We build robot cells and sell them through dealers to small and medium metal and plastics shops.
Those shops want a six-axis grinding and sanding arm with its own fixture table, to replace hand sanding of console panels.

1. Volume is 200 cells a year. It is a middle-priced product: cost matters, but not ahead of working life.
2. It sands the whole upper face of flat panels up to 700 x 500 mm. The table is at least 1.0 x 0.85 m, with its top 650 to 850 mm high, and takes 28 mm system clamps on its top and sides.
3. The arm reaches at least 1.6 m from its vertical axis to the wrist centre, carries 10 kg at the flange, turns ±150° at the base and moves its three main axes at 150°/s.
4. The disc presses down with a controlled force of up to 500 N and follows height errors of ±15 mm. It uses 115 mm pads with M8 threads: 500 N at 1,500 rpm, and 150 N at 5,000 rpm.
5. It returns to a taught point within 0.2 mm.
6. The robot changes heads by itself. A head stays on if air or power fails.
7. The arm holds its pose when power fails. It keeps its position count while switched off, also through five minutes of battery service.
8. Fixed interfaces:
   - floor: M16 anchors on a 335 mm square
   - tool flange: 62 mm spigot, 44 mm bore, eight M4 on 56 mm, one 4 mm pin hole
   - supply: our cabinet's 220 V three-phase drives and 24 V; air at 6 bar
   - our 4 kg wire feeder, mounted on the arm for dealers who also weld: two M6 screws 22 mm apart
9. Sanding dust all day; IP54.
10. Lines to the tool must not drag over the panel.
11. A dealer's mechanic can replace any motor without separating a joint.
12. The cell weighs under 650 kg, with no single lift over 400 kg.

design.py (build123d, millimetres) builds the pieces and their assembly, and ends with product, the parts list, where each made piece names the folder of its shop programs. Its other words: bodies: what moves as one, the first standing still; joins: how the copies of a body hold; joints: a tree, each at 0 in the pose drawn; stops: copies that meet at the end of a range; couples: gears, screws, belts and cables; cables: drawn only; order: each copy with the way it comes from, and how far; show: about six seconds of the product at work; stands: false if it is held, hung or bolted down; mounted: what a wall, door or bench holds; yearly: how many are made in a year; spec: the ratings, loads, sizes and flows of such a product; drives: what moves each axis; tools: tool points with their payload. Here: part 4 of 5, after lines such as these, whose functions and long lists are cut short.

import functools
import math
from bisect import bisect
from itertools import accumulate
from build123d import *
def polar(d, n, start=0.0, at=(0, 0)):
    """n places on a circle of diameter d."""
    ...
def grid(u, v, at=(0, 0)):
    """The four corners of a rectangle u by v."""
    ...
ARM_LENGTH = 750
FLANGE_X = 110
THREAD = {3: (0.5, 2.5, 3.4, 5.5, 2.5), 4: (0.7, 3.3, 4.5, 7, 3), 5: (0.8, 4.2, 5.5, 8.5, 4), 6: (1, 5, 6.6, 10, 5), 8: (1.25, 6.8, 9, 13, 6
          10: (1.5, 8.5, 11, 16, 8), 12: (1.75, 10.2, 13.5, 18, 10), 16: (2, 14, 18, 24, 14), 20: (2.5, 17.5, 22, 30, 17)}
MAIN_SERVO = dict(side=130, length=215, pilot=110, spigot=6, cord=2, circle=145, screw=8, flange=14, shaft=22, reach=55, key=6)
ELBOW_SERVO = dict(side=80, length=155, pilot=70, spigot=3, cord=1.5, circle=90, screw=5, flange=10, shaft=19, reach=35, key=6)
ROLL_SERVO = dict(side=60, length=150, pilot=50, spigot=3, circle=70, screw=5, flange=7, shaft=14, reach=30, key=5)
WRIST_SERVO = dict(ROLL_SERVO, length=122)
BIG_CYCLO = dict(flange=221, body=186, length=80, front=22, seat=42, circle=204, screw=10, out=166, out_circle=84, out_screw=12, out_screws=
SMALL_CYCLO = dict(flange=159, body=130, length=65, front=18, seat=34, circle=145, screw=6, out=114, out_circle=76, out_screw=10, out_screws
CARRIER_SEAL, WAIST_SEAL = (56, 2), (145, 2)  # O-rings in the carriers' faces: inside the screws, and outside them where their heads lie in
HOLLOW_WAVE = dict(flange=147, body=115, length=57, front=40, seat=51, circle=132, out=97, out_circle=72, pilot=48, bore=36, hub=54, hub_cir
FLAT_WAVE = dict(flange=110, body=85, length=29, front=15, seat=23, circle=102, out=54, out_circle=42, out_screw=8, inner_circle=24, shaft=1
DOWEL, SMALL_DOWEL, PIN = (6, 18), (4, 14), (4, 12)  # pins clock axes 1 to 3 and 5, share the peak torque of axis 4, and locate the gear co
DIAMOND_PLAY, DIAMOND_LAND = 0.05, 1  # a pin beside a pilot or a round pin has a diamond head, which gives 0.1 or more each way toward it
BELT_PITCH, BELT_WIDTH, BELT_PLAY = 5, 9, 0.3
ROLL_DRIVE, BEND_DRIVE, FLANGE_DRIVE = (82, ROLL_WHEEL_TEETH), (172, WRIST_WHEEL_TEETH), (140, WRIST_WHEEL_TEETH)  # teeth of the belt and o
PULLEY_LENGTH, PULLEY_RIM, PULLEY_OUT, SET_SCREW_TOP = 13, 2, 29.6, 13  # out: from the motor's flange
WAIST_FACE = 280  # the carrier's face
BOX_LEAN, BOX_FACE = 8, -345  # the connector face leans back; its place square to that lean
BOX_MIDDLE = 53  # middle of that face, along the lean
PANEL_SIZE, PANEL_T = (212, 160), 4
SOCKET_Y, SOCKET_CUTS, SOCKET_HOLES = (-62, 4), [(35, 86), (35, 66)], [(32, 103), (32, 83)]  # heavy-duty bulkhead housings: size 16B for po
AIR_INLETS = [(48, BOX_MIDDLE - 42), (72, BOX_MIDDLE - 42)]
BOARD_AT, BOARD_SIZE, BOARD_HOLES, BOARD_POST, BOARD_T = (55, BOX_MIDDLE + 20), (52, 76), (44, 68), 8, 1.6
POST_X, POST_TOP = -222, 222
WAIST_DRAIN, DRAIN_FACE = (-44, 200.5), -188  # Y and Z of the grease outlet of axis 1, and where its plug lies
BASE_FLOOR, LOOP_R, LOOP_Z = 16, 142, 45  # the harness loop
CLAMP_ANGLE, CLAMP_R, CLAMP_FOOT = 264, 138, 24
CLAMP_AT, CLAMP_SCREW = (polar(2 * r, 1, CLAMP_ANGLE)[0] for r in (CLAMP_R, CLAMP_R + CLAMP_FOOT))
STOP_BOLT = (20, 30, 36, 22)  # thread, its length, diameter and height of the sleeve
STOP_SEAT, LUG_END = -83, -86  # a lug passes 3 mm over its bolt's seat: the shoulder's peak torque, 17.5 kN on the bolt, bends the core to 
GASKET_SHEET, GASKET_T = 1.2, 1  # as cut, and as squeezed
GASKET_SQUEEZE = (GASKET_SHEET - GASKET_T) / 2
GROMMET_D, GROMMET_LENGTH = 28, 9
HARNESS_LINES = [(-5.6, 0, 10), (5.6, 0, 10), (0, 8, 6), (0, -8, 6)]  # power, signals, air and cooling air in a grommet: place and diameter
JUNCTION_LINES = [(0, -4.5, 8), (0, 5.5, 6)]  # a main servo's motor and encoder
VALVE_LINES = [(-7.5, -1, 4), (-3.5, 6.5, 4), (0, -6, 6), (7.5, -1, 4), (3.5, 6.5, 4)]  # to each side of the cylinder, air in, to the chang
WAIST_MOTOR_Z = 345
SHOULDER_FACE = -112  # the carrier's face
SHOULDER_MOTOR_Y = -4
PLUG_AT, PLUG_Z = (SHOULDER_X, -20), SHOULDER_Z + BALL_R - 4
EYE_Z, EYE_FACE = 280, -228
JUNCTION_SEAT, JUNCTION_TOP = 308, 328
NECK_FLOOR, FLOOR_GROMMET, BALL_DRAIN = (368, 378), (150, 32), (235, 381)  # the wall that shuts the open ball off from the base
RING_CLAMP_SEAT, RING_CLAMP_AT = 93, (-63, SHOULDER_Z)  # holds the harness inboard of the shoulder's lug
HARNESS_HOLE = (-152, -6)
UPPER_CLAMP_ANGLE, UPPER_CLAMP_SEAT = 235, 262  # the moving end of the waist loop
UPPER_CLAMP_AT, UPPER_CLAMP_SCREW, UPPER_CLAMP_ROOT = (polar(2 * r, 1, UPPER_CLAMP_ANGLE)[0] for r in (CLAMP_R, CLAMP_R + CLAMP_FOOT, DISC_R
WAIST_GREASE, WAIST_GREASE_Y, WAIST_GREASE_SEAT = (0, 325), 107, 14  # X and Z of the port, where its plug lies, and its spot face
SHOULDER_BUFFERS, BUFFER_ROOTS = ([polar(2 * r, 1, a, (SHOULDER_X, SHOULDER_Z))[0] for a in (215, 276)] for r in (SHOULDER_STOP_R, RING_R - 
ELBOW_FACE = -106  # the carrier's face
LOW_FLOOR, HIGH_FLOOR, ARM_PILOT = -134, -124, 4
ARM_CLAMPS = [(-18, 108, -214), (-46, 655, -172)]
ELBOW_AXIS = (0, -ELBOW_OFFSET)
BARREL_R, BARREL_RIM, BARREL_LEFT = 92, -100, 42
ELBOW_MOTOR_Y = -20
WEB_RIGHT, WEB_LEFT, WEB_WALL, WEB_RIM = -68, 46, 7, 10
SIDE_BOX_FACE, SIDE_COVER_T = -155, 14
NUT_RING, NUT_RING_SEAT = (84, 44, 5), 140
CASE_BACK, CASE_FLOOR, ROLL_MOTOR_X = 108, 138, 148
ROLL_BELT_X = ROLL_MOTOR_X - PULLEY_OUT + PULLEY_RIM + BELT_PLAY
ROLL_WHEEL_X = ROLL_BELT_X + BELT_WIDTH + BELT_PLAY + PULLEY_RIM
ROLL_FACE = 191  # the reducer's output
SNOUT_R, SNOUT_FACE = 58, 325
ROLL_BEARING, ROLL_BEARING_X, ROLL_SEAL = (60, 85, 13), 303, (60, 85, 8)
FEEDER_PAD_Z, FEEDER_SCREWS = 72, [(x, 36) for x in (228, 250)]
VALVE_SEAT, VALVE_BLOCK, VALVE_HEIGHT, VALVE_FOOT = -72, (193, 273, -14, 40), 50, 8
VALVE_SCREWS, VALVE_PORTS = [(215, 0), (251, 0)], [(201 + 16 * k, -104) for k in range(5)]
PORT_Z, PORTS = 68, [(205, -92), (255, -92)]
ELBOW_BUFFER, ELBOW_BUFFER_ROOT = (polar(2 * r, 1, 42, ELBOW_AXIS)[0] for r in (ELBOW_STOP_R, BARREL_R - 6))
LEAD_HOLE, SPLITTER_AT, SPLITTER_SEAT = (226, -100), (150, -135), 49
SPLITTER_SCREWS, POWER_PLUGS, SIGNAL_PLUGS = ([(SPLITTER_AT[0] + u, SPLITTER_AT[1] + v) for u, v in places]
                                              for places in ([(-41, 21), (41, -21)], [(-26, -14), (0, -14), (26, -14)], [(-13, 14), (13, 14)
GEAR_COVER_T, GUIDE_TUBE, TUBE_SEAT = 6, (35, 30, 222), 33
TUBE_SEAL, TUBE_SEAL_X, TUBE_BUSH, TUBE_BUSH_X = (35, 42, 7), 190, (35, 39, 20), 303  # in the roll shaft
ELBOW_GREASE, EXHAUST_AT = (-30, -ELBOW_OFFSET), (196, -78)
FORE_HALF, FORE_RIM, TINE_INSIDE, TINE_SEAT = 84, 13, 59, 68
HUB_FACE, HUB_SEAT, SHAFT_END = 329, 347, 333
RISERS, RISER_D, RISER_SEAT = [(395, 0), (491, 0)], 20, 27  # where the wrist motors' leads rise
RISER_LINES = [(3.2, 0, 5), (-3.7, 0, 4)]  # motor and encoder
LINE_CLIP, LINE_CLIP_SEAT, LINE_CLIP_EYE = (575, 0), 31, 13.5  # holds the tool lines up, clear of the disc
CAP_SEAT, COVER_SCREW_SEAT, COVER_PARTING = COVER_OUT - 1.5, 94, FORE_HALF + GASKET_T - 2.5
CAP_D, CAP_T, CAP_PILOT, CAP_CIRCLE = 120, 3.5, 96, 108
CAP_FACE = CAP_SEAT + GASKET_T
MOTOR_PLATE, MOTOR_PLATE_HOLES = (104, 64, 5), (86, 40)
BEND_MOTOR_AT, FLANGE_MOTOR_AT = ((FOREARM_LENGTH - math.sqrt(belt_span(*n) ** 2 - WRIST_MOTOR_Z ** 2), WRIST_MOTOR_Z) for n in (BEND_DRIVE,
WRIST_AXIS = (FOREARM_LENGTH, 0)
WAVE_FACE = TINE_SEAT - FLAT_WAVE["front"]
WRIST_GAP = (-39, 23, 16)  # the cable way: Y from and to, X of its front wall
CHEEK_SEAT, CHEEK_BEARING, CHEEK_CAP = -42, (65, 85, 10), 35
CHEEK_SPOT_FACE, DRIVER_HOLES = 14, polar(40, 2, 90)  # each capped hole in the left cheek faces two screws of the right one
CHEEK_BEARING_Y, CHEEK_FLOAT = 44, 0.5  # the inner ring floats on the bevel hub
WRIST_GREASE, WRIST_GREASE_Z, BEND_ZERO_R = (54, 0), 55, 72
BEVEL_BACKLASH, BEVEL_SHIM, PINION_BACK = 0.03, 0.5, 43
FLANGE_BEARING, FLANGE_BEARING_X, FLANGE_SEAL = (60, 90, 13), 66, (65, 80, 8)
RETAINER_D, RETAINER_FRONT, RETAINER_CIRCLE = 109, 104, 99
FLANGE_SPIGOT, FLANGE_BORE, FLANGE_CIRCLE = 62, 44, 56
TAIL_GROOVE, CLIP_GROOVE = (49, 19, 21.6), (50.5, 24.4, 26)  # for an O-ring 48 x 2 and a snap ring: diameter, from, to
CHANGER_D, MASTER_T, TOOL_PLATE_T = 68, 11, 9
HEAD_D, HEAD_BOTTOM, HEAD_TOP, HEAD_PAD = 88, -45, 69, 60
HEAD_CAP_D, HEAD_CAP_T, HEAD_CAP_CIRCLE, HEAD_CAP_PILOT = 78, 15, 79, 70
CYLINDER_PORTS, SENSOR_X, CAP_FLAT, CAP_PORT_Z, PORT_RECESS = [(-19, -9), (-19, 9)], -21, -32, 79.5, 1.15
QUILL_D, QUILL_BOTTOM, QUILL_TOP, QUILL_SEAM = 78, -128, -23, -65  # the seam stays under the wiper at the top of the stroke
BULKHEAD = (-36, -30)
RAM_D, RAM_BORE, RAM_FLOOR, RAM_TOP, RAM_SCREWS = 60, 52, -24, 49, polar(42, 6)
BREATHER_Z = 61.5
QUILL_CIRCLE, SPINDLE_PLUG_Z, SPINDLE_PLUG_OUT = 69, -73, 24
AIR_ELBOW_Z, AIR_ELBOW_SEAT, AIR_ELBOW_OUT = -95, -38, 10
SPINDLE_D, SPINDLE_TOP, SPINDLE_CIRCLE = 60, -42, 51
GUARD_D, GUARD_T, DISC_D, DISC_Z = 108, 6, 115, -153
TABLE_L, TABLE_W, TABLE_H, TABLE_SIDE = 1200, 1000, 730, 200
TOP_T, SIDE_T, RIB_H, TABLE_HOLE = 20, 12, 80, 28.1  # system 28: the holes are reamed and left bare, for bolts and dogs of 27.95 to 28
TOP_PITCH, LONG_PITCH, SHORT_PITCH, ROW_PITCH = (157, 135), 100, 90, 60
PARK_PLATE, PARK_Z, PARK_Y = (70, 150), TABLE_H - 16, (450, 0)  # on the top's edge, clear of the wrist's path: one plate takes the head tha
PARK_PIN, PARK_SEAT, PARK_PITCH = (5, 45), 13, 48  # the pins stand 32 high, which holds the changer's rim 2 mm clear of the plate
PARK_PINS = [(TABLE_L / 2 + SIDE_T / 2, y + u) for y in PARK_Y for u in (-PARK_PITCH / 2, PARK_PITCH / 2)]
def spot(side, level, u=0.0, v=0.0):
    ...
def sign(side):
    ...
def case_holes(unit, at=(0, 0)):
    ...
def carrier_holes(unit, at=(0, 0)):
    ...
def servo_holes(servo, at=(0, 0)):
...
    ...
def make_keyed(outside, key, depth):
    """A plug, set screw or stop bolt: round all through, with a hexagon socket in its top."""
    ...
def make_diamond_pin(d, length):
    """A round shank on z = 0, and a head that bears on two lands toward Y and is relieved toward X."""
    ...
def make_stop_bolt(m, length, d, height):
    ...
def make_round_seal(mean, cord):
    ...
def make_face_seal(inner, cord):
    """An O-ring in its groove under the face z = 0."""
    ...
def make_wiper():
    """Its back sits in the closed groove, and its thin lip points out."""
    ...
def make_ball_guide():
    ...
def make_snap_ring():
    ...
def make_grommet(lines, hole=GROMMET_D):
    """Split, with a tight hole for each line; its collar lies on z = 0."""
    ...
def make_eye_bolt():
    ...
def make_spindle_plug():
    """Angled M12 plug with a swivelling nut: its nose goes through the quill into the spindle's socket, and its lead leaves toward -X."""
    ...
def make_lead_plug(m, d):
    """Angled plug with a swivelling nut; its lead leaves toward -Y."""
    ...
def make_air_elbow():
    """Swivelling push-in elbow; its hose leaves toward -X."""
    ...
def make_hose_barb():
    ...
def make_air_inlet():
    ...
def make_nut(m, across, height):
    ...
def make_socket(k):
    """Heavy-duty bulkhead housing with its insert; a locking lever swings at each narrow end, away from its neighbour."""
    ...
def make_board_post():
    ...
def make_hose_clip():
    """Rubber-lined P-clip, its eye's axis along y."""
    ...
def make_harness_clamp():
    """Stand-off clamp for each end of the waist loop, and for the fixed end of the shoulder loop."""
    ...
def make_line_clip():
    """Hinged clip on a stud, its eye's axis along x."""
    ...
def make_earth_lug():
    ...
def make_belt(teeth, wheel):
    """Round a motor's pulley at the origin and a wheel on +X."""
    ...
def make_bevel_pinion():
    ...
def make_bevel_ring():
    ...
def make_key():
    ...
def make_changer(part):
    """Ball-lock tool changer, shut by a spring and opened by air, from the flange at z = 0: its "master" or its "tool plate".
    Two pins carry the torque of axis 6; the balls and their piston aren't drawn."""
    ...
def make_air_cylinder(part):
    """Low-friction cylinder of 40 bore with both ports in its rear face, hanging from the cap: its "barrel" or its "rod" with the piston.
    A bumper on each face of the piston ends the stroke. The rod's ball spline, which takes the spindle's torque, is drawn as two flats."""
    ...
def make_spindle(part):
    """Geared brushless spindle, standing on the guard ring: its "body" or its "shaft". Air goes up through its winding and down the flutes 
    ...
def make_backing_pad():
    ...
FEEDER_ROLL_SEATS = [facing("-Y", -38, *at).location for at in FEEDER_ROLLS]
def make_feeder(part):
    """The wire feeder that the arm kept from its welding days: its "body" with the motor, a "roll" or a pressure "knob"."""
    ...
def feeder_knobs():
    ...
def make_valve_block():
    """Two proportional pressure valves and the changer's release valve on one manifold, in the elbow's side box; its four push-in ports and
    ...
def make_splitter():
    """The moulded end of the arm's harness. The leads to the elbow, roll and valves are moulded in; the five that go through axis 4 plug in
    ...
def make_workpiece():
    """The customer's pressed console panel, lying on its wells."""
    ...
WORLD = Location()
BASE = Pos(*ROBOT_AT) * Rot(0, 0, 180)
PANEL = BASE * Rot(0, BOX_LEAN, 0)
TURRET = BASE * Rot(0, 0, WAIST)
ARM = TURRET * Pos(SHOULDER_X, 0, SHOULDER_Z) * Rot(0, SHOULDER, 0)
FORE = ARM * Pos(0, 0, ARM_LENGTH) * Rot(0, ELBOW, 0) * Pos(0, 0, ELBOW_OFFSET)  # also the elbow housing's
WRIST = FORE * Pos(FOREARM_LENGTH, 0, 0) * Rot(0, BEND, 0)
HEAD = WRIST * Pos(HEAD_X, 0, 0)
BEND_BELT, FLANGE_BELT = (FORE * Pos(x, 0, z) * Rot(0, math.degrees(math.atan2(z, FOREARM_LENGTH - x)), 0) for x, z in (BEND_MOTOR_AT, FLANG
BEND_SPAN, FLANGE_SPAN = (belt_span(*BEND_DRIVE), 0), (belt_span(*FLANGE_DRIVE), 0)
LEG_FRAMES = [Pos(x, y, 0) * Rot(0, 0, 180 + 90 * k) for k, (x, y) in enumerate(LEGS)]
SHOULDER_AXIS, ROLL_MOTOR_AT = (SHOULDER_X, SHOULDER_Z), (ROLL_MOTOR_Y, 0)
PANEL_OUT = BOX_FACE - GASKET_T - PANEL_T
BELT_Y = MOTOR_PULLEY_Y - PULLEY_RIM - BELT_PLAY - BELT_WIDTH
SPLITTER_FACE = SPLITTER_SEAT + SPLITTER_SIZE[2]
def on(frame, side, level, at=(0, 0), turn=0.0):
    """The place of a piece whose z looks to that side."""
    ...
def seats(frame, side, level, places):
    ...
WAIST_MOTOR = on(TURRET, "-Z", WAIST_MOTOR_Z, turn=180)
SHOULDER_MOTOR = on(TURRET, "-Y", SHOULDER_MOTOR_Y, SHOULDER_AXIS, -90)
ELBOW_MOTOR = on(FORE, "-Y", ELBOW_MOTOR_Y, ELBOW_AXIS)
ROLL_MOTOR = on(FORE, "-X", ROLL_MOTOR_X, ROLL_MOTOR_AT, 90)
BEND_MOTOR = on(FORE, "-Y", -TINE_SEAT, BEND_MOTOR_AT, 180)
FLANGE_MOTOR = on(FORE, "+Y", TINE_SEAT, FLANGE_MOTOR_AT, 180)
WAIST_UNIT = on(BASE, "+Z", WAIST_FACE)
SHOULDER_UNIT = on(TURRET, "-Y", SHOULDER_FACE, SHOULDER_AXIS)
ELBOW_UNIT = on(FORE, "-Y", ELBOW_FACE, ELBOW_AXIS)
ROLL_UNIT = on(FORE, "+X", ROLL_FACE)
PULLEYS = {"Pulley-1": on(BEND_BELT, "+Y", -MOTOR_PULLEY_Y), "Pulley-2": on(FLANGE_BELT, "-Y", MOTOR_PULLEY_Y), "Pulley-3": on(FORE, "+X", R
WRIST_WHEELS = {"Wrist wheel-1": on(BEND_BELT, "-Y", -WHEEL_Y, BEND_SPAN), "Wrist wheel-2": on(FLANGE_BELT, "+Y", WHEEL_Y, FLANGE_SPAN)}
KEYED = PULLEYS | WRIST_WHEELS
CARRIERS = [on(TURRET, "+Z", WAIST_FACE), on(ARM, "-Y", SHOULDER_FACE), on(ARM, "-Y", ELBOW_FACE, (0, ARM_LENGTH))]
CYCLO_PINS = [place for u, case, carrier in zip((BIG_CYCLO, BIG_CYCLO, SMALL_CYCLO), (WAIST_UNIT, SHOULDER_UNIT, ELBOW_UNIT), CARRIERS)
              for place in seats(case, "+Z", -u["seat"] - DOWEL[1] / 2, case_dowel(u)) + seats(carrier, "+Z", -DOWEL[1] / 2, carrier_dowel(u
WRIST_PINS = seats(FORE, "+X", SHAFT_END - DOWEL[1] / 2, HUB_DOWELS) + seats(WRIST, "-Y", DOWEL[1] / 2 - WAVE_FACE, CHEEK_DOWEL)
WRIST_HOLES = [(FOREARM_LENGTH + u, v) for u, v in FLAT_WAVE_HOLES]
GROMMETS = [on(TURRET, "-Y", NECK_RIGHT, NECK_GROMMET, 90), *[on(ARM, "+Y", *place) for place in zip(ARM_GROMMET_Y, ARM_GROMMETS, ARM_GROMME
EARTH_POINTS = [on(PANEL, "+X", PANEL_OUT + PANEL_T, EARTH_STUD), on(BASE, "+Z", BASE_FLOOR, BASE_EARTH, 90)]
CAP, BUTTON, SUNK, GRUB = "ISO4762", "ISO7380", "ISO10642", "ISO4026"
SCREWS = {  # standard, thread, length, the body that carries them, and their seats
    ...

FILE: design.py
    "Elbow motor screw": (CAP, 5, 20, "elbow housing", seats(FORE, "+Y", ELBOW_MOTOR_Y + ELBOW_SERVO["flange"], servo_holes(ELBOW_SERVO, ELBOW_AXIS))),
    "Roll case screw": (CAP, 5, 20, "elbow housing", seats(FORE, "-X", ROLL_FACE - HOLLOW_WAVE["seat"], case_holes(HOLLOW_WAVE))),
    "Roll motor screw": (CAP, 5, 20, "elbow housing", seats(FORE, "+X", ROLL_MOTOR_X + ROLL_SERVO["flange"], servo_holes(ROLL_SERVO, ROLL_MOTOR_AT))),
    "Gear cover screw": (CAP, 4, 14, "elbow housing", seats(FORE, "-X", CASE_BACK - GEAR_COVER_T, GEAR_COVER_SCREWS)),
    "Elbow cover screw": (CAP, 4, 14, "elbow housing", seats(FORE, "-Y", SIDE_BOX_FACE - GASKET_T - 6, SIDE_COVER_SCREWS)),
    "Splitter screw": (CAP, 5, 25, "elbow housing", seats(FORE, "+Y", SPLITTER_FACE, SPLITTER_SCREWS)),
    "Valve screw": (CAP, 5, 20, "elbow housing", seats(FORE, "-Y", VALVE_SEAT - VALVE_FOOT, VALVE_SCREWS)),
    "Feeder screw": (CAP, 6, 20, "elbow housing", seats(FORE, "+Z", FEEDER_PAD_Z + 8, FEEDER_SCREWS)),
    "Wheel screw": (CAP, 4, 12, "roll input", seats(FORE, "-X", ROLL_WHEEL_X - PULLEY_LENGTH, polar(HOLLOW_WAVE["hub_circle"], 6))),
    "Shaft screw": (CAP, 5, 16, "forearm", seats(FORE, "+X", ROLL_FACE + 9, ROLL_OUTPUT_HOLES)),
    "Hub screw": (CAP, 5, 25, "forearm", seats(FORE, "+X", HUB_SEAT, HUB_HOLES)),
    "Bend case screw": (CAP, 4, 16, "forearm", seats(FORE, "-Y", -TINE_SEAT - 8, WRIST_HOLES)),
    "Flange case screw": (CAP, 4, 16, "forearm", seats(FORE, "+Y", TINE_SEAT + 8, WRIST_HOLES)),
    "Bend motor screw": (CAP, 5, 12, "forearm", seats(FORE, "+Y", WRIST_SERVO["flange"] - TINE_SEAT, servo_holes(WRIST_SERVO, BEND_MOTOR_AT))),
    "Flange motor screw": (CAP, 5, 12, "forearm", seats(FORE, "-Y", TINE_SEAT - WRIST_SERVO["flange"], servo_holes(WRIST_SERVO, FLANGE_MOTOR_AT))),
    "Bend plate screw": (CAP, 4, 12, "forearm", seats(FORE, "-Y", -TINE_SEAT - MOTOR_PLATE[2], grid(*MOTOR_PLATE_HOLES, BEND_MOTOR_AT))),
    "Flange plate screw": (CAP, 4, 12, "forearm", seats(FORE, "+Y", TINE_SEAT + MOTOR_PLATE[2], grid(*MOTOR_PLATE_HOLES, FLANGE_MOTOR_AT))),
    "Right cover screw": (CAP, 4, 18, "forearm", seats(FORE, "-Y", -COVER_SCREW_SEAT, FORE_COVER_SCREWS)),
    "Left cover screw": (CAP, 4, 18, "forearm", seats(FORE, "+Y", COVER_SCREW_SEAT, FORE_COVER_SCREWS)),
    "Right cap screw": (SUNK, 3, 8, "forearm", seats(FORE, "-Y", -CAP_FACE - CAP_T, polar(CAP_CIRCLE, 3, 0, WRIST_AXIS))),
    "Left cap screw": (SUNK, 3, 8, "forearm", seats(FORE, "+Y", CAP_FACE + CAP_T, polar(CAP_CIRCLE, 3, 0, WRIST_AXIS))),
    "Cheek screw": (CAP, FLAT_WAVE["out_screw"], 20, "wrist", seats(WRIST, "+Y", CHEEK_SEAT, CHEEK_HOLES)),
    "Retainer screw": (CAP, 4, 20, "wrist", seats(WRIST, "+X", RETAINER_FRONT - 8, RETAINER_HOLES)),
    "Pinion screw": (CAP, 5, 25, "bevel shaft", seats(WRIST, "-Y", PINION_BACK - 6, FLAT_OUTPUT_HOLES)),
    "Master screw": (CAP, 4, 12, "tool flange", seats(WRIST, "+X", FLANGE_X + MASTER_T - 5, polar(FLANGE_CIRCLE, 8, 22.5))),
    "Tool plate screw": (CAP, 4, 10, "tool flange", seats(WRIST, "-X", FLANGE_X + MASTER_T + 5, TOOL_PLATE_SCREWS)),
    "Head cap screw": (CAP, 4, 12, "tool flange", seats(HEAD, "+Z", HEAD_TOP + 6, CAP_SCREWS)),
    "Cylinder screw": (CAP, 5, 20, "tool flange", seats(HEAD, "+Z", HEAD_TOP + HEAD_CAP_T - 5.5, CYLINDER_SCREWS)),
    "Rod screw": (BUTTON, 8, 20, "quill", seats(HEAD, "-Z", BULKHEAD[0], [(0, 0)])),
    "Ram screw": (CAP, 5, 12, "quill", seats(HEAD, "-Z", BULKHEAD[0], RAM_SCREWS)),
    "Spindle screw": (SUNK, 4, 12, "quill", seats(HEAD, "-Z", QUILL_BOTTOM - GUARD_T, polar(SPINDLE_CIRCLE, 4))),
    "Guard screw": (SUNK, 4, 14, "quill", seats(HEAD, "-Z", QUILL_BOTTOM - GUARD_T, polar(QUILL_CIRCLE, 4, 45))),
}


def screws(name):
    standard, m, length, _, places = SCREWS[name]
    return [place * make_screw(standard, m, length) for place in places]


def servo_parts(part):
    """That part of the two main servos, and of the two wrist servos."""
    return [place * make_servo("main", part) for place in (WAIST_MOTOR, SHOULDER_MOTOR)], [place * make_servo("wrist", part) for place in (BEND_MOTOR, FLANGE_MOTOR)]


if __name__ == "__main__":
    long_side, short_side, rib, spigot, leg, foot = make_long_side(), make_short_side(), make_table_rib(), make_leg_spigot(), make_leg(), make_foot()
    pulley, cap, gasket, cap_gasket, motor_plate, clip = make_pulley(), make_wrist_cap(), make_side_gasket(), make_cap_gasket(), make_motor_plate(), make_hose_clip()
    wheel, inlet, post, roll, knob = make_wrist_wheel(), make_air_inlet(), make_board_post(), make_feeder("roll"), make_feeder("knob")
    power_plug, signal_plug, junction_grommet, riser_grommet = make_lead_plug(15, 19), make_lead_plug(12, 15), make_grommet(JUNCTION_LINES), make_grommet(RISER_LINES, RISER_D)
    motor_seal, carrier_seal = make_face_seal(MAIN_SERVO["pilot"], MAIN_SERVO["cord"]), make_face_seal(*CARRIER_SEAL)

    buffer, grommet, nut, clamp, barb, port_seal = make_stop_bolt(*STOP_BOLT), make_grommet(HARNESS_LINES), make_nut(12, 18, 6), make_harness_clamp(), make_hose_barb(), make_round_seal(4.5, 1.5)
    plug, grease_plug, breather = make_keyed([(12, -12, 0), (17, 0, 3)], 6, 7), make_keyed([(10, -8, 0)], 5, 4), make_keyed([(10, -8, 0)], 5, 4)
    pin, lug, lock_washer = make_plain([(PIN[0], 0, PIN[1])]), make_earth_lug(), make_plain([(8, 0, LUG_T)], [(4.3, 0, LUG_T)])
    sealing_cap = make_plain([(CHEEK_CAP + 0.6, 0, 5)], [(0, 0, 1.5), (CHEEK_CAP - 2.5, 1.5, 5)])
    diamond_pin, small_diamond_pin, side_z = make_diamond_pin(*DOWEL), make_diamond_pin(*SMALL_DOWEL), TABLE_H - TABLE_SIDE / 2
    parking_plate, parking_pin = make_parking_plate(), make_plain([(PARK_PIN[0], 0, PARK_PIN[1])])
    assembly = Compound(children=[
        Pos(0, 0, TABLE_H - TOP_T) * make_table_top(),  # Table top-1
        *[on(Rot(0, 0, a), "-Y", SIDE_T - TABLE_W / 2, (0, side_z)) * long_side for a in (0, 180)],  # Long side
        *[on(Rot(0, 0, a), "-Y", SIDE_T - TABLE_L / 2, (0, side_z)) * short_side for a in (90, 270)],  # Short side
        *[on(Rot(0, 0, a), "-Y", SIDE_T / 2 - 1.25 * TOP_PITCH[0], (0, TABLE_H - TOP_T)) * rib for a in (90, 270)],  # Table rib
        *[place * spigot for place in LEG_FRAMES],  # Leg spigot
        *[place * leg for place in LEG_FRAMES],  # Leg
        *[place * foot for place in LEG_FRAMES],  # Foot
        *[place * parking_plate for place in seats(WORLD, "+X", TABLE_L / 2, [(y, PARK_Z) for y in PARK_Y])],  # Parking plate
        *[place * parking_pin for place in seats(WORLD, "+Z", PARK_Z + PARK_PLATE[1] - PARK_SEAT, PARK_PINS)],  # Parking pin
        *screws("Leg screw"),  # Leg screw
        WORLD * make_workpiece(),  # Workpiece-1

        BASE * make_base(),  # Base-1
        on(PANEL, "+X", BOX_FACE - GASKET_T - GASKET_SQUEEZE) * make_connector_gasket(),  # Connector gasket-1
        on(PANEL, "+X", PANEL_OUT) * make_connector_plate(),  # Connector plate-1
        on(PANEL, "-X", PANEL_OUT, (SOCKET_Y[0], BOX_MIDDLE)) * make_socket(0),  # Power socket-1
        on(PANEL, "-X", PANEL_OUT, (SOCKET_Y[1], BOX_MIDDLE)) * make_socket(1),  # Socket-1
        *[place * inlet for place in seats(PANEL, "-X", PANEL_OUT, AIR_INLETS)],  # Air inlet
        *[place * nut for place in seats(PANEL, "+X", PANEL_OUT + PANEL_T, AIR_INLETS)],  # Inlet nut
        *[place * post for place in seats(PANEL, "+X", PANEL_OUT + PANEL_T, BOARD_SCREWS)],  # Board post
        on(PANEL, "+X", PANEL_OUT + PANEL_T + BOARD_POST, BOARD_AT) * make_battery_board(),  # Battery board-1
        on(PANEL, "+X", PANEL_OUT + PANEL_T + BOARD_POST + BOARD_T, SUPERCAP_AT) * make_plain([(SUPERCAP[0], 0, SUPERCAP[1])]),  # Supercapacitor-1
        *screws("Panel screw"),  # Panel screw
        *screws("Socket screw"),  # Socket screw
        *screws("Earth screw"),  # Earth screw
        *screws("Base earth screw"),  # Base earth screw
        *[place * lock_washer for place in EARTH_POINTS],  # Earth lock washer
        *[place * Pos(0, 0, LUG_T) * lug for place in EARTH_POINTS],  # Earth lug
        on(PANEL, "+X", PANEL_OUT + PANEL_T + 2 * LUG_T, EARTH_STUD) * make_nut(4, 7, 3.2),  # Earth nut-1
        *screws("Board screw"),  # Board screw
        on(BASE, "+Z", BASE_FLOOR, CLAMP_AT, CLAMP_ANGLE) * clamp,  # Harness clamp-1
        on(TURRET, "-Z", UPPER_CLAMP_SEAT, UPPER_CLAMP_AT, -UPPER_CLAMP_ANGLE) * clamp,  # Harness clamp-2
        on(TURRET, "-X", RING_CLAMP_SEAT, RING_CLAMP_AT, 180) * clamp,  # Harness clamp-3
        *screws("Ring clamp screw"),  # Ring clamp screw
        *screws("Upper clamp screw"),  # Upper clamp screw
        *screws("Clamp screw"),  # Clamp screw
        on(BASE, "+Z", POST_TOP, (POST_X, 0)) * buffer,  # Buffer-1
        *[place * buffer for place in seats(TURRET, "-Y", STOP_SEAT, SHOULDER_BUFFERS)],  # Shoulder buffer
        on(FORE, "-Y", STOP_SEAT, ELBOW_BUFFER) * buffer,  # Elbow buffer-1
        *[place * grommet for place in GROMMETS],  # Grommet
        *[place * junction_grommet for place in (on(TURRET, "+Z", JUNCTION_TOP, HARNESS_HOLE), on(TURRET, "-Z", NECK_FLOOR[0], FLOOR_GROMMET, 180))],  # Junction grommet
        *[place * riser_grommet for place in seats(FORE, "-Z", RISER_SEAT, RISERS)],  # Riser grommet
        on(FORE, "+Y", WEB_LEFT, LEAD_HOLE) * make_grommet(VALVE_LINES),  # Valve grommet-1
        on(TURRET, "-Y", -WAIST_GREASE_Y, WAIST_GREASE) * grease_plug,  # Grease plug-1
        on(FORE, "-X", -BARREL_R, ELBOW_GREASE) * grease_plug,  # Grease plug-2
        on(ARM, "-Y", LOW_FLOOR) * grease_plug,  # Grease plug-3
        on(ARM, "-Y", HIGH_FLOOR, (0, ARM_LENGTH)) * grease_plug,  # Grease plug-4
        on(BASE, "-X", DRAIN_FACE, WAIST_DRAIN) * grease_plug,  # Drain plug-1
        *[on(WRIST, side, sign(side) * WRIST_GREASE_Z, WRIST_GREASE) * grease_plug for side in ("+Z", "-Z")],  # Drain plug
        on(FORE, "+Y", WEB_LEFT, EXHAUST_AT) * breather,  # Breather-1

        *[place * make_cyclo("big", "case") for place in (WAIST_UNIT, SHOULDER_UNIT)],  # Main reducer case
        *[place * make_cyclo("big", "carrier") for place in CARRIERS[:2]],  # Main reducer carrier
        CARRIERS[0] * make_face_seal(*WAIST_SEAL),  # Waist O-ring-1
        *[place * carrier_seal for place in CARRIERS[1:]],  # Carrier O-ring
        *[place * Rot(180, 0, 0) * motor_seal for place in (WAIST_MOTOR, SHOULDER_MOTOR)],  # Main motor O-ring
        on(TURRET, "+Z", WAIST_FACE, turn=180) * make_input_gear("big", "main", WAIST_MOTOR_Z - WAIST_FACE),  # Waist input gear-1
        *[place * make_o_ring("big") for place in (WAIST_UNIT, SHOULDER_UNIT)],  # Main O-ring
        *screws("Waist case screw"),  # Waist case screw
        TURRET * make_turret(),  # Turret-1
        *screws("Waist carrier screw"),  # Waist carrier screw
        *servo_parts("stator")[0],  # Main servo stator
        *servo_parts("rotor")[0],  # Main servo rotor
        *servo_parts("brake")[0],  # Main servo brake
        *servo_parts("encoder")[0],  # Main servo encoder
        *screws("Waist motor screw"),  # Waist motor screw
        TURRET * make_junction_box(),  # Junction box-1
        *screws("Junction screw"),  # Junction screw
        on(TURRET, "-Y", EYE_FACE, (0, EYE_Z), 90) * make_eye_bolt(),  # Eye bolt-1
        on(TURRET, "+Z", PLUG_Z, PLUG_AT) * plug,  # Screw plug-1

        SHOULDER_UNIT * Rot(0, 0, -90) * make_input_gear("big", "main", SHOULDER_FACE - SHOULDER_MOTOR_Y),  # Shoulder input gear-1
        *screws("Shoulder case screw"),  # Shoulder case screw
        *screws("Shoulder motor screw"),  # Shoulder motor screw
        ARM * make_lower_arm(),  # Lower arm-1
        *screws("Shoulder carrier screw"),  # Shoulder carrier screw
        *[on(ARM, "-Y", y, (x, z)) * clip for x, z, y in ARM_CLAMPS],  # Hose clip
        *screws("Clip screw"),  # Clip screw

        ELBOW_UNIT * make_cyclo("small", "case"),  # Elbow reducer case-1
        CARRIERS[2] * make_cyclo("small", "carrier"),  # Elbow reducer carrier-1
        ELBOW_MOTOR * Rot(180, 0, 0) * make_face_seal(ELBOW_SERVO["pilot"], ELBOW_SERVO["cord"]),  # Elbow motor O-ring-1
        ELBOW_UNIT * make_input_gear("small", "elbow", ELBOW_FACE - ELBOW_MOTOR_Y),  # Elbow input gear-1
        ELBOW_UNIT * make_o_ring("small"),  # Elbow O-ring-1
        *screws("Elbow case screw"),  # Elbow case screw
        *screws("Elbow carrier screw"),  # Elbow carrier screw
        FORE * make_elbow_housing(),  # Elbow housing-1
        ELBOW_MOTOR * make_servo("elbow", "stator"),  # Elbow servo stator-1
        ELBOW_MOTOR * make_servo("elbow", "rotor"),  # Elbow servo rotor-1
        ELBOW_MOTOR * make_servo("elbow", "brake"),  # Elbow servo brake-1
        ELBOW_MOTOR * make_servo("elbow", "encoder"),  # Elbow servo encoder-1
        *screws("Elbow motor screw"),  # Elbow motor screw
        FORE * make_valve_block(),  # Valve block-1
        *screws("Valve screw"),  # Valve screw
        FORE * make_splitter(),  # Splitter-1
        *screws("Splitter screw"),  # Splitter screw
        *[place * power_plug for place in seats(FORE, "+Y", SPLITTER_FACE, POWER_PLUGS)],  # Motor plug
        *[place * signal_plug for place in seats(FORE, "+Y", SPLITTER_FACE, SIGNAL_PLUGS)],  # Encoder plug
        on(FORE, "-Y", SIDE_BOX_FACE + GASKET_SQUEEZE) * make_elbow_gasket(),  # Elbow gasket-1
        FORE * make_elbow_cover(),  # Elbow cover-1
        *screws("Elbow cover screw"),  # Elbow cover screw
        *[place * plug for place in seats(FORE, "+Z", PORT_Z, PORTS)],  # Screw plug
        FORE * make_feeder("body"),  # Wire feeder-1
        *[FORE * place * roll for place in FEEDER_ROLL_SEATS],  # Feeder roll
        *[FORE * place * knob for place in feeder_knobs()],  # Feeder knob
        *screws("Feeder screw"),  # Feeder screw

        ROLL_UNIT * make_hollow_wave("housing"),  # Roll reducer housing-1
        ROLL_UNIT * make_hollow_wave("output"),  # Roll reducer output-1
        ROLL_UNIT * make_hollow_wave("input"),  # Roll wave generator-1
        *screws("Roll case screw"),  # Roll case screw
        on(FORE, "-X", ROLL_WHEEL_X) * make_roll_wheel(),  # Roll wheel-1
        *screws("Wheel screw"),  # Wheel screw
        on(FORE, "+X", ROLL_BELT_X, ROLL_MOTOR_AT, 180) * make_belt(*ROLL_DRIVE),  # Roll belt-1
        on(FORE, "-X", NUT_RING_SEAT, ROLL_MOTOR_AT) * make_nut_ring(),  # Nut ring-1
        ROLL_MOTOR * make_servo("roll", "stator"),  # Roll servo stator-1
        ROLL_MOTOR * Rot(0, 0, -90) * make_servo("roll", "rotor"),  # Roll servo rotor-1
        ROLL_MOTOR * make_servo("roll", "brake"),  # Roll servo brake-1
        ROLL_MOTOR * make_servo("roll", "encoder"),  # Roll servo encoder-1
        *screws("Roll motor screw"),  # Roll motor screw
        on(FORE, "+X", CASE_BACK - GEAR_COVER_T) * make_gear_cover(),  # Gear cover-1
        on(FORE, "+X", CASE_BACK - GEAR_COVER_T) * make_guide_tube(),  # Guide tube-1
        *[place * pin for place in seats(FORE, "+X", CASE_BACK - GEAR_COVER_T, GEAR_COVER_PINS)],  # Cover pin
        *screws("Gear cover screw"),  # Gear cover screw
        ROLL_UNIT * make_roll_shaft(),  # Roll shaft-1
        on(FORE, "+X", TUBE_SEAL_X) * make_shaft_seal(TUBE_SEAL),  # Tube seal-1
        on(FORE, "+X", TUBE_BUSH_X) * make_plain([(TUBE_BUSH[1] + 0.04, 0, TUBE_BUSH[2])], [(TUBE_BUSH[0] + 0.08, 0, TUBE_BUSH[2])]),  # Tube bush-1
        *screws("Shaft screw"),  # Shaft screw
        *[place * diamond_pin for place in CYCLO_PINS + WRIST_PINS],  # Diamond pin
        on(FORE, "+X", ROLL_BEARING_X) * make_bearing_ring(ROLL_BEARING, "inner"),  # Roll bearing inner-1
        on(FORE, "+X", ROLL_BEARING_X) * make_bearing_ring(ROLL_BEARING, "outer"),  # Roll bearing outer-1
        on(FORE, "+X", SNOUT_FACE - ROLL_SEAL[2]) * make_shaft_seal(ROLL_SEAL),  # Roll seal-1

        FORE * make_forearm(),  # Forearm-1
        *screws("Hub screw"),  # Hub screw
        on(FORE, "-Z", LINE_CLIP_SEAT, LINE_CLIP) * make_line_clip(),  # Line clip-1
        *servo_parts("stator")[1],  # Wrist servo stator
        *[place * make_servo("wrist", "rotor") for place in (on(BEND_BELT, "-Y", -TINE_SEAT), on(FLANGE_BELT, "+Y", TINE_SEAT))],  # Wrist servo rotor
        *servo_parts("brake")[1],  # Wrist servo brake
        *servo_parts("encoder")[1],  # Wrist servo encoder
        *[place * motor_plate for place in (BEND_MOTOR, FLANGE_MOTOR)],  # Motor plate
        *screws("Bend motor screw"),  # Bend motor screw
        *screws("Flange motor screw"),  # Flange motor screw
        *screws("Bend plate screw"),  # Bend plate screw
        *screws("Flange plate screw"),  # Flange plate screw
        *[place * pulley for place in PULLEYS.values()],  # Pulley
        *[place * wheel for place in WRIST_WHEELS.values()],  # Wrist wheel
        *[on(place, "+X", SET_SCREW_TOP, (0, PULLEY_LENGTH / 2)) * make_screw(GRUB, 4, 4) for place in KEYED.values()],  # Pulley set screw
        on(BEND_BELT, "-Y", -BELT_Y) * make_belt(*BEND_DRIVE),  # Bend belt-1
        on(FLANGE_BELT, "+Y", BELT_Y) * make_belt(*FLANGE_DRIVE),  # Flange belt-1
        on(FORE, "+Y", -WAVE_FACE, WRIST_AXIS) * make_flat_wave("housing"),  # Bend reducer housing-1
        on(WRIST, "+Y", -WAVE_FACE) * make_flat_wave("output"),  # Bend reducer output-1
        on(BEND_BELT, "+Y", -WAVE_FACE, BEND_SPAN) * make_flat_wave("input"),  # Bend wave generator-1
        *screws("Bend case screw"),  # Bend case screw
        on(FORE, "-Y", WAVE_FACE, WRIST_AXIS) * make_flat_wave("housing"),  # Flange reducer housing-1
        on(WRIST, "-Y", WAVE_FACE) * make_flat_wave("output"),  # Flange reducer output-1
        on(FLANGE_BELT, "-Y", WAVE_FACE, FLANGE_SPAN) * make_flat_wave("input"),  # Flange wave generator-1
        *screws("Flange case screw"),  # Flange case screw
        *[on(FORE, "-Y", y + GASKET_SQUEEZE) * gasket for y in (-FORE_HALF, FORE_HALF + GASKET_T)],  # Side gasket
        FORE * make_right_side_cover(),  # Right side cover-1
        FORE * make_left_side_cover(),  # Left side cover-1
        *screws("Right cover screw"),  # Right cover screw
        *screws("Left cover screw"),  # Left cover screw
        *[on(FORE, side, sign(side) * (CAP_SEAT - GASKET_SQUEEZE), WRIST_AXIS) * cap_gasket for side in ("-Y", "+Y")],  # Cap gasket
        *[on(FORE, side, sign(side) * CAP_FACE, WRIST_AXIS) * cap for side in ("-Y", "+Y")],  # Wrist cap
        *screws("Right cap screw"),  # Right cap screw
        *screws("Left cap screw"),  # Left cap screw

        WRIST * make_wrist_body(),  # Wrist body-1
        *screws("Cheek screw"),  # Cheek screw
        *[place * sealing_cap for place in seats(WRIST, "+Y", WRIST_GAP[1], DRIVER_HOLES)],  # Sealing cap
        on(WRIST, "+Y", CHEEK_BEARING_Y) * make_bearing_ring(CHEEK_BEARING, "inner"),  # Cheek bearing inner-1
        on(WRIST, "+Y", CHEEK_BEARING_Y) * make_bearing_ring(CHEEK_BEARING, "outer"),  # Cheek bearing outer-1
        on(WRIST, "-Y", WAVE_FACE) * make_bevel_hub(),  # Bevel hub-1
        on(WRIST, "+Y", PINION_BACK) * make_bevel_shim(),  # Bevel shim-1
        on(WRIST, "+Y", 0) * make_bevel_pinion(),  # Bevel pinion-1
        *screws("Pinion screw"),  # Pinion screw
        on(WRIST, "+X", 0) * make_flange_sleeve(),  # Flange sleeve-1
        on(WRIST, "+X", 0) * make_key(),  # Sleeve key-1
        on(WRIST, "+X", 0) * make_bevel_ring(),  # Bevel ring-1
        on(WRIST, "+X", 0) * make_snap_ring(),  # Snap ring-1
        on(WRIST, "+X", sum(TAIL_GROOVE[1:]) / 2) * make_round_seal(TAIL_GROOVE[0] + 1.65, 2),  # Tail O-ring-1
        on(WRIST, "+X", FLANGE_BEARING_X) * make_bearing_ring(FLANGE_BEARING, "inner"),  # Flange bearing inner-1
        on(WRIST, "+X", FLANGE_BEARING_X) * make_bearing_ring(FLANGE_BEARING, "outer"),  # Flange bearing outer-1
        on(WRIST, "+X", 0) * make_bearing_retainer(),  # Bearing retainer-1
        on(WRIST, "+X", RETAINER_FRONT - 8.5) * make_shaft_seal(FLANGE_SEAL),  # Flange seal-1
        *screws("Retainer screw"),  # Retainer screw

        on(WRIST, "+X", FLANGE_X - SMALL_DOWEL[1] / 2, (0, FLANGE_CIRCLE / 2), 90) * small_diamond_pin,  # Small diamond pin-1
        on(HEAD, "+X", -HEAD_D / 2 - PIN[1] / 2, TOOL_PLATE_PINS[0]) * pin,  # Flange pin-1
        on(HEAD, "-X", (SMALL_DOWEL[1] - HEAD_D) / 2, TOOL_PLATE_PINS[1]) * small_diamond_pin,  # Small diamond pin-2
        on(WRIST, "+X", FLANGE_X) * make_changer("master"),  # Changer master-1
        *screws("Master screw"),  # Master screw
        on(WRIST, "+X", FLANGE_X) * make_changer("tool plate"),  # Changer tool plate-1
        *screws("Tool plate screw"),  # Tool plate screw
        HEAD * make_head_housing(),  # Head housing-1
        HEAD * make_ball_guide(),  # Ball guide-1
        HEAD * make_wiper(),  # Wiper-1
        on(HEAD, "+Y", HEAD_D / 2 - 0.5, (0, BREATHER_Z)) * breather,  # Breather-2
        HEAD * make_head_cap(),  # Head cap-1
        *screws("Head cap screw"),  # Head cap screw
        *[on(HEAD, "-X", CAP_FLAT, (y, CAP_PORT_Z)) * barb for _, y in CYLINDER_PORTS],  # Hose barb
        *[place * port_seal for place in seats(HEAD, "+Z", HEAD_TOP - 2 + PORT_RECESS / 2, CYLINDER_PORTS)],  # Port O-ring
        HEAD * make_air_cylinder("barrel"),  # Cylinder barrel-1
        HEAD * make_air_cylinder("rod"),  # Cylinder rod-1
        *screws("Cylinder screw"),  # Cylinder screw
        HEAD * make_quill(),  # Quill-1
        HEAD * make_ram(),  # Ram-1
        *screws("Ram screw"),  # Ram screw
        on(HEAD, "-Y", AIR_ELBOW_SEAT, (0, AIR_ELBOW_Z)) * make_air_elbow(),  # Air elbow-1
        *screws("Rod screw"),  # Rod screw
        on(HEAD, "-Y", -QUILL_D / 2, (0, SPINDLE_PLUG_Z)) * make_spindle_plug(),  # Spindle plug-1
        HEAD * make_spindle("body"),  # Spindle body-1
        HEAD * make_spindle("shaft"),  # Spindle shaft-1
        HEAD * make_guard_ring(),  # Guard ring-1
        *screws("Spindle screw"),  # Spindle screw
        *screws("Guard screw"),  # Guard screw
        HEAD * make_backing_pad(),  # Backing pad-1
        on(HEAD, "+Z", DISC_Z) * make_plain([(DISC_D - 8, 0, 1)]),  # Abrasive disc-1
    ])


# ---------------------------------------------------------------- The product
def point(frame, *p):
    return [round(v, 3) for v in (frame * Pos(*p)).position]


def way(frame, side):
    """A side of a frame, or a direction in it, as a direction of the product."""
    local = spot(side, sign(side)) if isinstance(side, str) else Vector(*side).normalized()
    return [round(v, 6) for v in (frame * Pos(local)).position - frame.position]


def copies(name, count=None):
    return [f"{name}-{k + 1}" for k in range(count or len(SCREWS[name][4]))]


def ones(*names):
    return [n if n[-1].isdigit() else n + "-1" for n in names]


def made(folder, material, finish, **more):
    return dict(folder=folder, material=material, finish=finish, **more)


def bought(name, material, finish, grams, **more):
    return dict(bought=name, material=material, finish=finish, grams=grams, **more)


def threads(m, top, end, places=((0, 0),), male=False, pitch=None):
    return [{"male": male, "d": m, "pitch": pitch or THREAD[m][0], "from": [u, v, top], "to": [u, v, end]} for u, v in places]


def threads_at(places, m, depth, pitch=None):
    return [{"male": False, "d": m, "pitch": pitch or THREAD[m][0], "from": point(place, 0, 0, 0), "to": point(place, 0, 0, -depth)} for place in places]


def servo_pieces(name, servo, rating, grams):
    sold = f"AC servo motor {rating}, with 24 V brake and 17-bit multi-turn encoder"
    return {f"{name} servo {part}": bought(sold, "steel", finish, round(share * grams), **({"threads": threads(5, servo["reach"], servo["reach"] - 12.5)} if part == "rotor" else {}))
            for part, finish, share in (("stator", DARK, 0.56), ("rotor", "bright steel", 0.24), ("brake", DARK, 0.16), ("encoder", DARK, 0.04))}


def cyclo_pieces(name, joints, unit, rating, grams):
    sold = f"two-stage cycloidal reducer {rating}, with main bearings, lip seal and input gear"
    return {f"{name} reducer case": bought(sold, "bearing steel", "grey steel", round(0.38 * grams)),
            f"{name} reducer carrier": bought(sold, "bearing steel", "bright steel", round(0.56 * grams), threads=threads(unit["out_screw"], 0, -2 * unit["out_screw"], carrier_holes(unit))),
            **{f"{joint} input gear": bought(sold, "alloy steel", "blackened steel", round(0.06 * grams)) for joint in joints}, f"{name} O-ring": bought(sold, "rubber NBR", "black rubber", 2)}


def belt_piece(teeth, _):
    return bought(f"timing belt round-tooth 5 mm, 9 wide, endless, {teeth * BELT_PITCH} long, {teeth} teeth", "rubber", "black rubber", round(teeth / 6), flexible=True)


def o_ring_piece(inner, cord):
    return bought(f"O-ring {inner} x {cord}", "rubber NBR", "black rubber", round((inner + cord) * cord ** 2 / 330, 1))


def flat_wave_pieces(name, rating):
    sold = f"strain wave reducer, high-torque flat unit 25 with input shaft and crossed roller bearing, {rating}"
    return {f"{name} reducer housing": bought(sold, "alloy steel", "grey steel", 850), f"{name} wave generator": bought(sold, "alloy steel", "bright steel", 150),
            f"{name} reducer output": bought(sold, "bearing steel", "bright steel", 300, threads=threads(5, 0, -11, FLAT_OUTPUT_HOLES) + threads(FLAT_WAVE["out_screw"], 0, -11, CHEEK_HOLES))}


def bearing_pieces(name, sold, grams):
    return {f"{name} bearing {part}": bought(sold, "bearing steel", "bright steel", grams // 2) for part in ("inner", "outer")}


RED, DARK, SLATE, GREY, BLACK, GOLD = "#c4161c paint", "#38393b paint", "#4a4b4e paint", "#6f7073 paint", "#1c1c1e paint", "#e9a23b anodised aluminium"
ALU, CAST_ALU, MILD = "aluminium 6061-T6", "aluminium A356", "mild steel S235"
ROLL_REDUCER = "high-torque hollow-shaft strain wave gear unit with crossed roller bearing, sealed, size 32, ratio 50, 140 N m average, 281 peak"
FEEDER, PAD = "four-roll wire feeder 24 V", "hook-and-loop backing pad 115 mm, M8, with abrasive disc P120"
CHANGER = "air-released ball-lock tool changer 20 kg, 100 N m, with lock sensor, three air ports and 250 V 16 A contacts"
CYLINDER = "low-friction double-acting air cylinder 40 x 35 with ball-spline rod, polyurethane end bumpers and travel sensor"
SPINDLE = "air-cooled brushless spindle motor 220 V 1.3 kW with planetary gear 6 to 1 and thermal cut-out, 7.4 N m to 1667 rpm, full power to 5000 rpm"
PAINTED = {"Right cover screw": RED, "Left cover screw": RED, "Right cap screw": SLATE, "Left cap screw": SLATE, "Elbow cover screw": SLATE}
BEVELS = "case-hardened and ground straight bevel gear set, module 2, 30 and 40 teeth"

PIECES = {
    "Table top": made("table_top", MILD, GREY), "Long side": made("long_side", MILD, GREY), "Short side": made("short_side", MILD, GREY), "Table rib": made("table_rib", MILD, GREY),
    "Parking plate": made("parking_plate", MILD, GREY), "Parking pin": {"bought": f"ISO2338 {PARK_PIN[0]}x{PARK_PIN[1]}"},
    "Leg spigot": made("leg_spigot", MILD, GREY), "Leg": made("leg", MILD, BLACK), "Foot": made("foot", MILD, BLACK),
    "Base": made("base", "cast iron", DARK), "Connector plate": made("connector_plate", MILD, DARK), "Connector gasket": made("connector_gasket", "rubber NBR", "black rubber"),
    "Supercapacitor": bought("supercapacitor 0.47 F, 5.5 V, surface-mounted", "aluminium", "aluminium", 4),
    "Battery board": made("battery_board", "FR4", "green plastic"), "Turret": made("turret", "ductile iron", RED), "Junction box": made("junction_box", "PA12", RED),
    "Lower arm": made("lower_arm", "ductile iron", RED), "Elbow housing": made("elbow_housing", CAST_ALU, RED), "Elbow cover": made("elbow_cover", "PA12", SLATE),
    "Gear cover": made("gear_cover", ALU, RED), "Guide tube": made("guide_tube", ALU, "#55565a anodised aluminium"), "Nut ring": made("nut_ring", MILD, "zinc steel"),
    "Roll wheel": made("roll_wheel", ALU, "aluminium"), "Wrist wheel": made("wrist_wheel", ALU, "aluminium"), "Roll shaft": made("roll_shaft", "alloy steel 42CrMo4", "blackened steel"),
    "Forearm": made("forearm", CAST_ALU, RED), "Right side cover": made("right_side_cover", CAST_ALU, RED), "Left side cover": made("left_side_cover", CAST_ALU, RED),
    "Side gasket": made("side_gasket", "rubber NBR", "#c4161c rubber"), "Cap gasket": made("cap_gasket", "rubber NBR", "black rubber"), "Wrist cap": made("wrist_cap", ALU, SLATE), "Motor plate": made("motor_plate", MILD, "zinc steel"),
    "Pulley": made("pulley", ALU, "aluminium"), "Wrist body": made("wrist_body", CAST_ALU, DARK), "Bevel hub": made("bevel_hub", "steel C45", "blackened steel"), "Bevel shim": made("bevel_shim", "steel DC01", "bright steel"),

    "Flange sleeve": made("flange_sleeve", "alloy steel 42CrMo4", "bright steel"), "Bearing retainer": made("bearing_retainer", ALU, DARK),
    "Head housing": made("head_housing", ALU, GOLD), "Head cap": made("head_cap", ALU, GOLD), "Quill": made("quill", ALU, GOLD), "Guard ring": made("guard_ring", ALU, "aluminium"),
    "Ram": made("ram", "bearing steel 100Cr6", "bright steel"), "Elbow gasket": made("elbow_gasket", "rubber NBR", "black rubber"),
    **servo_pieces("Main", MAIN_SERVO, "220 V 1.8 kW, 11.5 N m, to 4000 rpm, 130 frame, oil seal", 9500), **servo_pieces("Elbow", ELBOW_SERVO, "220 V 1 kW, 3.18 N m, to 5000 rpm, 80 frame, oil seal", 3700),
    **servo_pieces("Roll", ROLL_SERVO, "220 V 600 W, 1.91 N m, to 6500 rpm, 60 frame", 2000), **servo_pieces("Wrist", WRIST_SERVO, "220 V 400 W, 1.27 N m, to 6500 rpm, short 60 frame, moulded-on 1 m leads", 1450),
    **cyclo_pieces("Main", ("Waist", "Shoulder"), BIG_CYCLO, "1225 N m, 121 to 1", 14500), **cyclo_pieces("Elbow", ("Elbow",), SMALL_CYCLO, "412 N m, 164 to 1", 6500),
    "Roll reducer housing": bought(ROLL_REDUCER, "alloy steel", "grey steel", 3060),
    "Roll reducer output": bought(ROLL_REDUCER, "bearing steel", "bright steel", 900, threads=threads(5, 0, -10, ROLL_OUTPUT_HOLES)),
    "Roll wave generator": bought(ROLL_REDUCER, "alloy steel", "bright steel", 400, threads=threads(4, -HOLLOW_WAVE["hub_end"], 7.5 - HOLLOW_WAVE["hub_end"], polar(HOLLOW_WAVE["hub_circle"], 6))),
    **flat_wave_pieces("Bend", "120 to 1, 140 N m average, 217 peak"), **flat_wave_pieces("Flange", "30 to 1, 38 N m average, 50 peak"),
    **bearing_pieces("Roll", "ball bearing 6912-2RS, 60 x 85 x 13", 190), **bearing_pieces("Cheek", "ball bearing 6813-2RS, 65 x 85 x 10", 130),
    **bearing_pieces("Flange", "crossed roller bearing 60 x 90 x 13, 24.3 kN", 300),
    "Roll seal": bought("rotary shaft seal 60 x 85 x 8, type AS", "rubber NBR", "black rubber", 30), "Flange seal": bought("rotary shaft seal 65 x 80 x 8, type AS", "rubber NBR", "black rubber", 20),
    "Sealing cap": bought("rubber-covered end cap 35 x 5", "rubber NBR", "black rubber", 4),
    "Tail O-ring": bought("O-ring 48 x 2", "rubber NBR", "black rubber", 0.6), "Port O-ring": bought("O-ring 3 x 1.5", "rubber NBR", "black rubber", 0.03),
    "Waist O-ring": o_ring_piece(*WAIST_SEAL), "Carrier O-ring": o_ring_piece(*CARRIER_SEAL),
    "Main motor O-ring": o_ring_piece(MAIN_SERVO["pilot"], MAIN_SERVO["cord"]), "Elbow motor O-ring": o_ring_piece(ELBOW_SERVO["pilot"], ELBOW_SERVO["cord"]),
    "Tube seal": bought("rotary shaft seal 35 x 42 x 7, type A", "rubber NBR", "black rubber", 4), "Tube bush": bought("wrapped PTFE-lined bush 35 x 39 x 20", "steel", "bronze", 35),
    "Snap ring": bought("external snap ring SW 52 x 1.5", "spring steel", "blackened steel", 4, flexible=True),
    **{name: {"bought": f"ISO2338 {PIN[0]}x{PIN[1]}"} for name in ("Flange pin", "Cover pin")},
    **{name: bought(f"diamond locating pin, hardened, shank {d} p6 x {length // 2}, head {d - DIAMOND_PLAY:g} x {length // 2}", "alloy steel", "bright steel", grams)
       for name, (d, length), grams in (("Diamond pin", DOWEL, 3), ("Small diamond pin", SMALL_DOWEL, 1.1))},
    "Roll belt": belt_piece(*ROLL_DRIVE), "Bend belt": belt_piece(*BEND_DRIVE), "Flange belt": belt_piece(*FLANGE_DRIVE),
    "Bevel pinion": bought(BEVELS + ": pinion", "alloy steel", "bright steel", 120), "Bevel ring": bought(BEVELS + ": wheel", "alloy steel", "bright steel", 400),
    "Sleeve key": bought("parallel key 6 x 4 x 20, low form", "steel", "bright steel", 4), "Pulley set screw": {"bought": "ISO4026 M4x4"},
    "Power socket": bought("heavy-duty connector, bulkhead housing 16B with two levers and coded 40-pole insert, 500 V 16 A", "aluminium", "grey steel", 240),
    "Socket": bought("heavy-duty connector, bulkhead housing 10B with two levers and coded 42-pole signal insert", "aluminium", "grey steel", 180),
    "Air inlet": bought("bulkhead push-in fitting for 6 mm tube", "brass", "nickel", 20, threads=threads(12, 0, -16, male=True, pitch=1)), "Inlet nut": {"bought": "ISO4035 M12x1"},
    "Earth lock washer": bought("serrated lock washer DIN 6798 A 4.3", "spring steel", "zinc steel", 0.2), "Earth lug": bought("crimp ring terminal M4, 2.5 mm2", "copper", "tin", 1), "Earth nut": {"bought": "ISO4032 M4"},
    "Harness clamp": bought("rubber-lined stand-off cable clamp 30 mm", "steel", "zinc steel", 45),
    "Line clip": bought("rubber-lined hinged cable clamp 15 mm with M6 stud", "steel", "zinc steel", 16, threads=threads(6, 0, -8, male=True)),
    **{name: bought(f"split multi-hole grommet {hole} mm, for lines of {', '.join(str(d) for _, _, d in lines)} mm", "rubber NBR", "black rubber", round(hole ** 2 / 110))
       for name, lines, hole in (("Grommet", HARNESS_LINES, GROMMET_D), ("Junction grommet", JUNCTION_LINES, GROMMET_D), ("Valve grommet", VALVE_LINES, GROMMET_D), ("Riser grommet", RISER_LINES, RISER_D))},
    **{name: bought("shouldered stop bolt M20, class 10.9, with 30 mm post and polyurethane sleeve 36 x 22", "alloy steel", finish, 190, threads=threads(STOP_BOLT[0], 0, -STOP_BOLT[1], male=True))
       for name, finish in (("Buffer", "black rubber"), ("Shoulder buffer", "#a8201c rubber"), ("Elbow buffer", "#a8201c rubber"))},
    "Board post": bought("hexagon standoff M3 x 8, male and female", "brass", "nickel", 2, threads=threads(3, 0, -PANEL_T, male=True) + threads(3, BOARD_POST, 2)),
    "Eye bolt": bought("lifting eye bolt DIN 580 M12", "steel", "zinc steel", 170, threads=threads(12, 0, -20, male=True)),
    "Screw plug": bought("screw plug M12x1.5 with hexagon socket and captive seal", "steel", RED, 13, threads=threads(12, 0, -12, male=True, pitch=1.5)),
    **{name: bought("taper screw plug DIN906 M10x1, steel, hexagon socket 5", "steel", finish, 3.9, threads=threads(10, 0, -8, male=True, pitch=1)) for name, finish in (("Grease plug", RED), ("Drain plug", DARK))},
    "Breather": bought("sintered breather and silencer in a taper screw plug DIN906 M10x1", "brass", "bronze", 3.5, threads=threads(10, 0, -8, male=True, pitch=1)),
    "Hose barb": bought("barbed fitting M5 for 4 x 2.5 tube, with captive seal", "brass", "nickel", 1.7, threads=threads(5, 0, -4, male=True)),
    "Hose clip": bought("rubber-lined P-clip 13 mm", "steel", "#56627a paint", 14),
    "Valve block": bought("valve manifold 24 V: two proportional pressure valves 0 to 6 bar with sensors, and a 3/2 solenoid valve", "aluminium", "aluminium", 480),
    "Splitter": bought("moulded harness distribution box IP67, with three keyed power sockets and two signal sockets, 250 V 16 A", "PA6", "black plastic", 150,
                       threads=threads_at(seats(WORLD, "+Y", SPLITTER_FACE, POWER_PLUGS), 15, 10, 1) + threads_at(seats(WORLD, "+Y", SPLITTER_FACE, SIGNAL_PLUGS), 12, 10, 1)),
    "Motor plug": bought("field-wired angled M15 plug IP67, four power and five signal contacts, 630 V 14 A", "PA6", "black plastic", 22, threads=threads(15, 0, -8, male=True, pitch=1)),
    "Encoder plug": bought("field-wired angled M12 signal plug IP67, eight contacts", "PA6", "black plastic", 14, threads=threads(12, 0, -8, male=True, pitch=1)),
    "Wire feeder": bought(FEEDER, "aluminium", DARK, 3600, threads=threads_at(FEEDER_ROLL_SEATS, 12, 10) + threads_at(feeder_knobs(), 8, 14)),
    "Feeder roll": bought(FEEDER, "steel", "bright steel", 55, threads=threads(12, 0, -10, male=True)),
    "Feeder knob": bought(FEEDER, "ABS", "#d8262c plastic", 15, threads=threads(8, 0, -14, male=True)),
    "Changer master": bought(CHANGER, "alloy steel", "bright steel", 280), "Changer tool plate": bought(CHANGER, "alloy steel", "bright steel", 160),
    "Ball guide": bought("stroke ball bush 60 x 78 x 60, hardened sleeve with ball cage 40 long", "bearing steel", "bright steel", 700),
    "Wiper": bought("low-drag snap-in wiper ring 78 x 83 x 3", "rubber NBR", "black rubber", 2),
    "Cylinder barrel": bought(CYLINDER, "aluminium", "aluminium", 240, threads=threads(5, HEAD_TOP - 2, HEAD_TOP - 12, CYLINDER_SCREWS)),
    "Cylinder rod": bought(CYLINDER, "steel", "bright steel", 140, threads=threads(8, BULKHEAD[1], BULKHEAD[1] + 17)),
    "Spindle body": bought(SPINDLE, "steel", "bright steel", 1100, threads=threads(4, QUILL_BOTTOM, QUILL_BOTTOM + 9, polar(SPINDLE_CIRCLE, 4))),
    "Spindle shaft": bought(SPINDLE, "steel", "bright steel", 450, threads=threads(8, QUILL_BOTTOM - 10, QUILL_BOTTOM + 6)),
    "Spindle plug": bought("angled M12 motor plug, S-coded, three phases and earth, 630 V 12 A", "brass", "brass", 30, threads=threads(12, 0, -8, male=True, pitch=1)),
    "Air elbow": bought("swivelling push-in elbow M8x1 for 6 mm tube, with captive seal", "brass", "brass", 14, threads=threads(8, 0, -6, male=True, pitch=1)),
    "Backing pad": bought(PAD, "PA6", "#3a3a3c plastic", 150, threads=threads(8, QUILL_BOTTOM - 10, QUILL_BOTTOM + 2, male=True)), "Abrasive disc": bought(PAD, "card", "#5c5048 plastic", 8),
    "Workpiece": bought("customer's pressed console panel", "aluminium", "aluminium", 1200, prop=True),
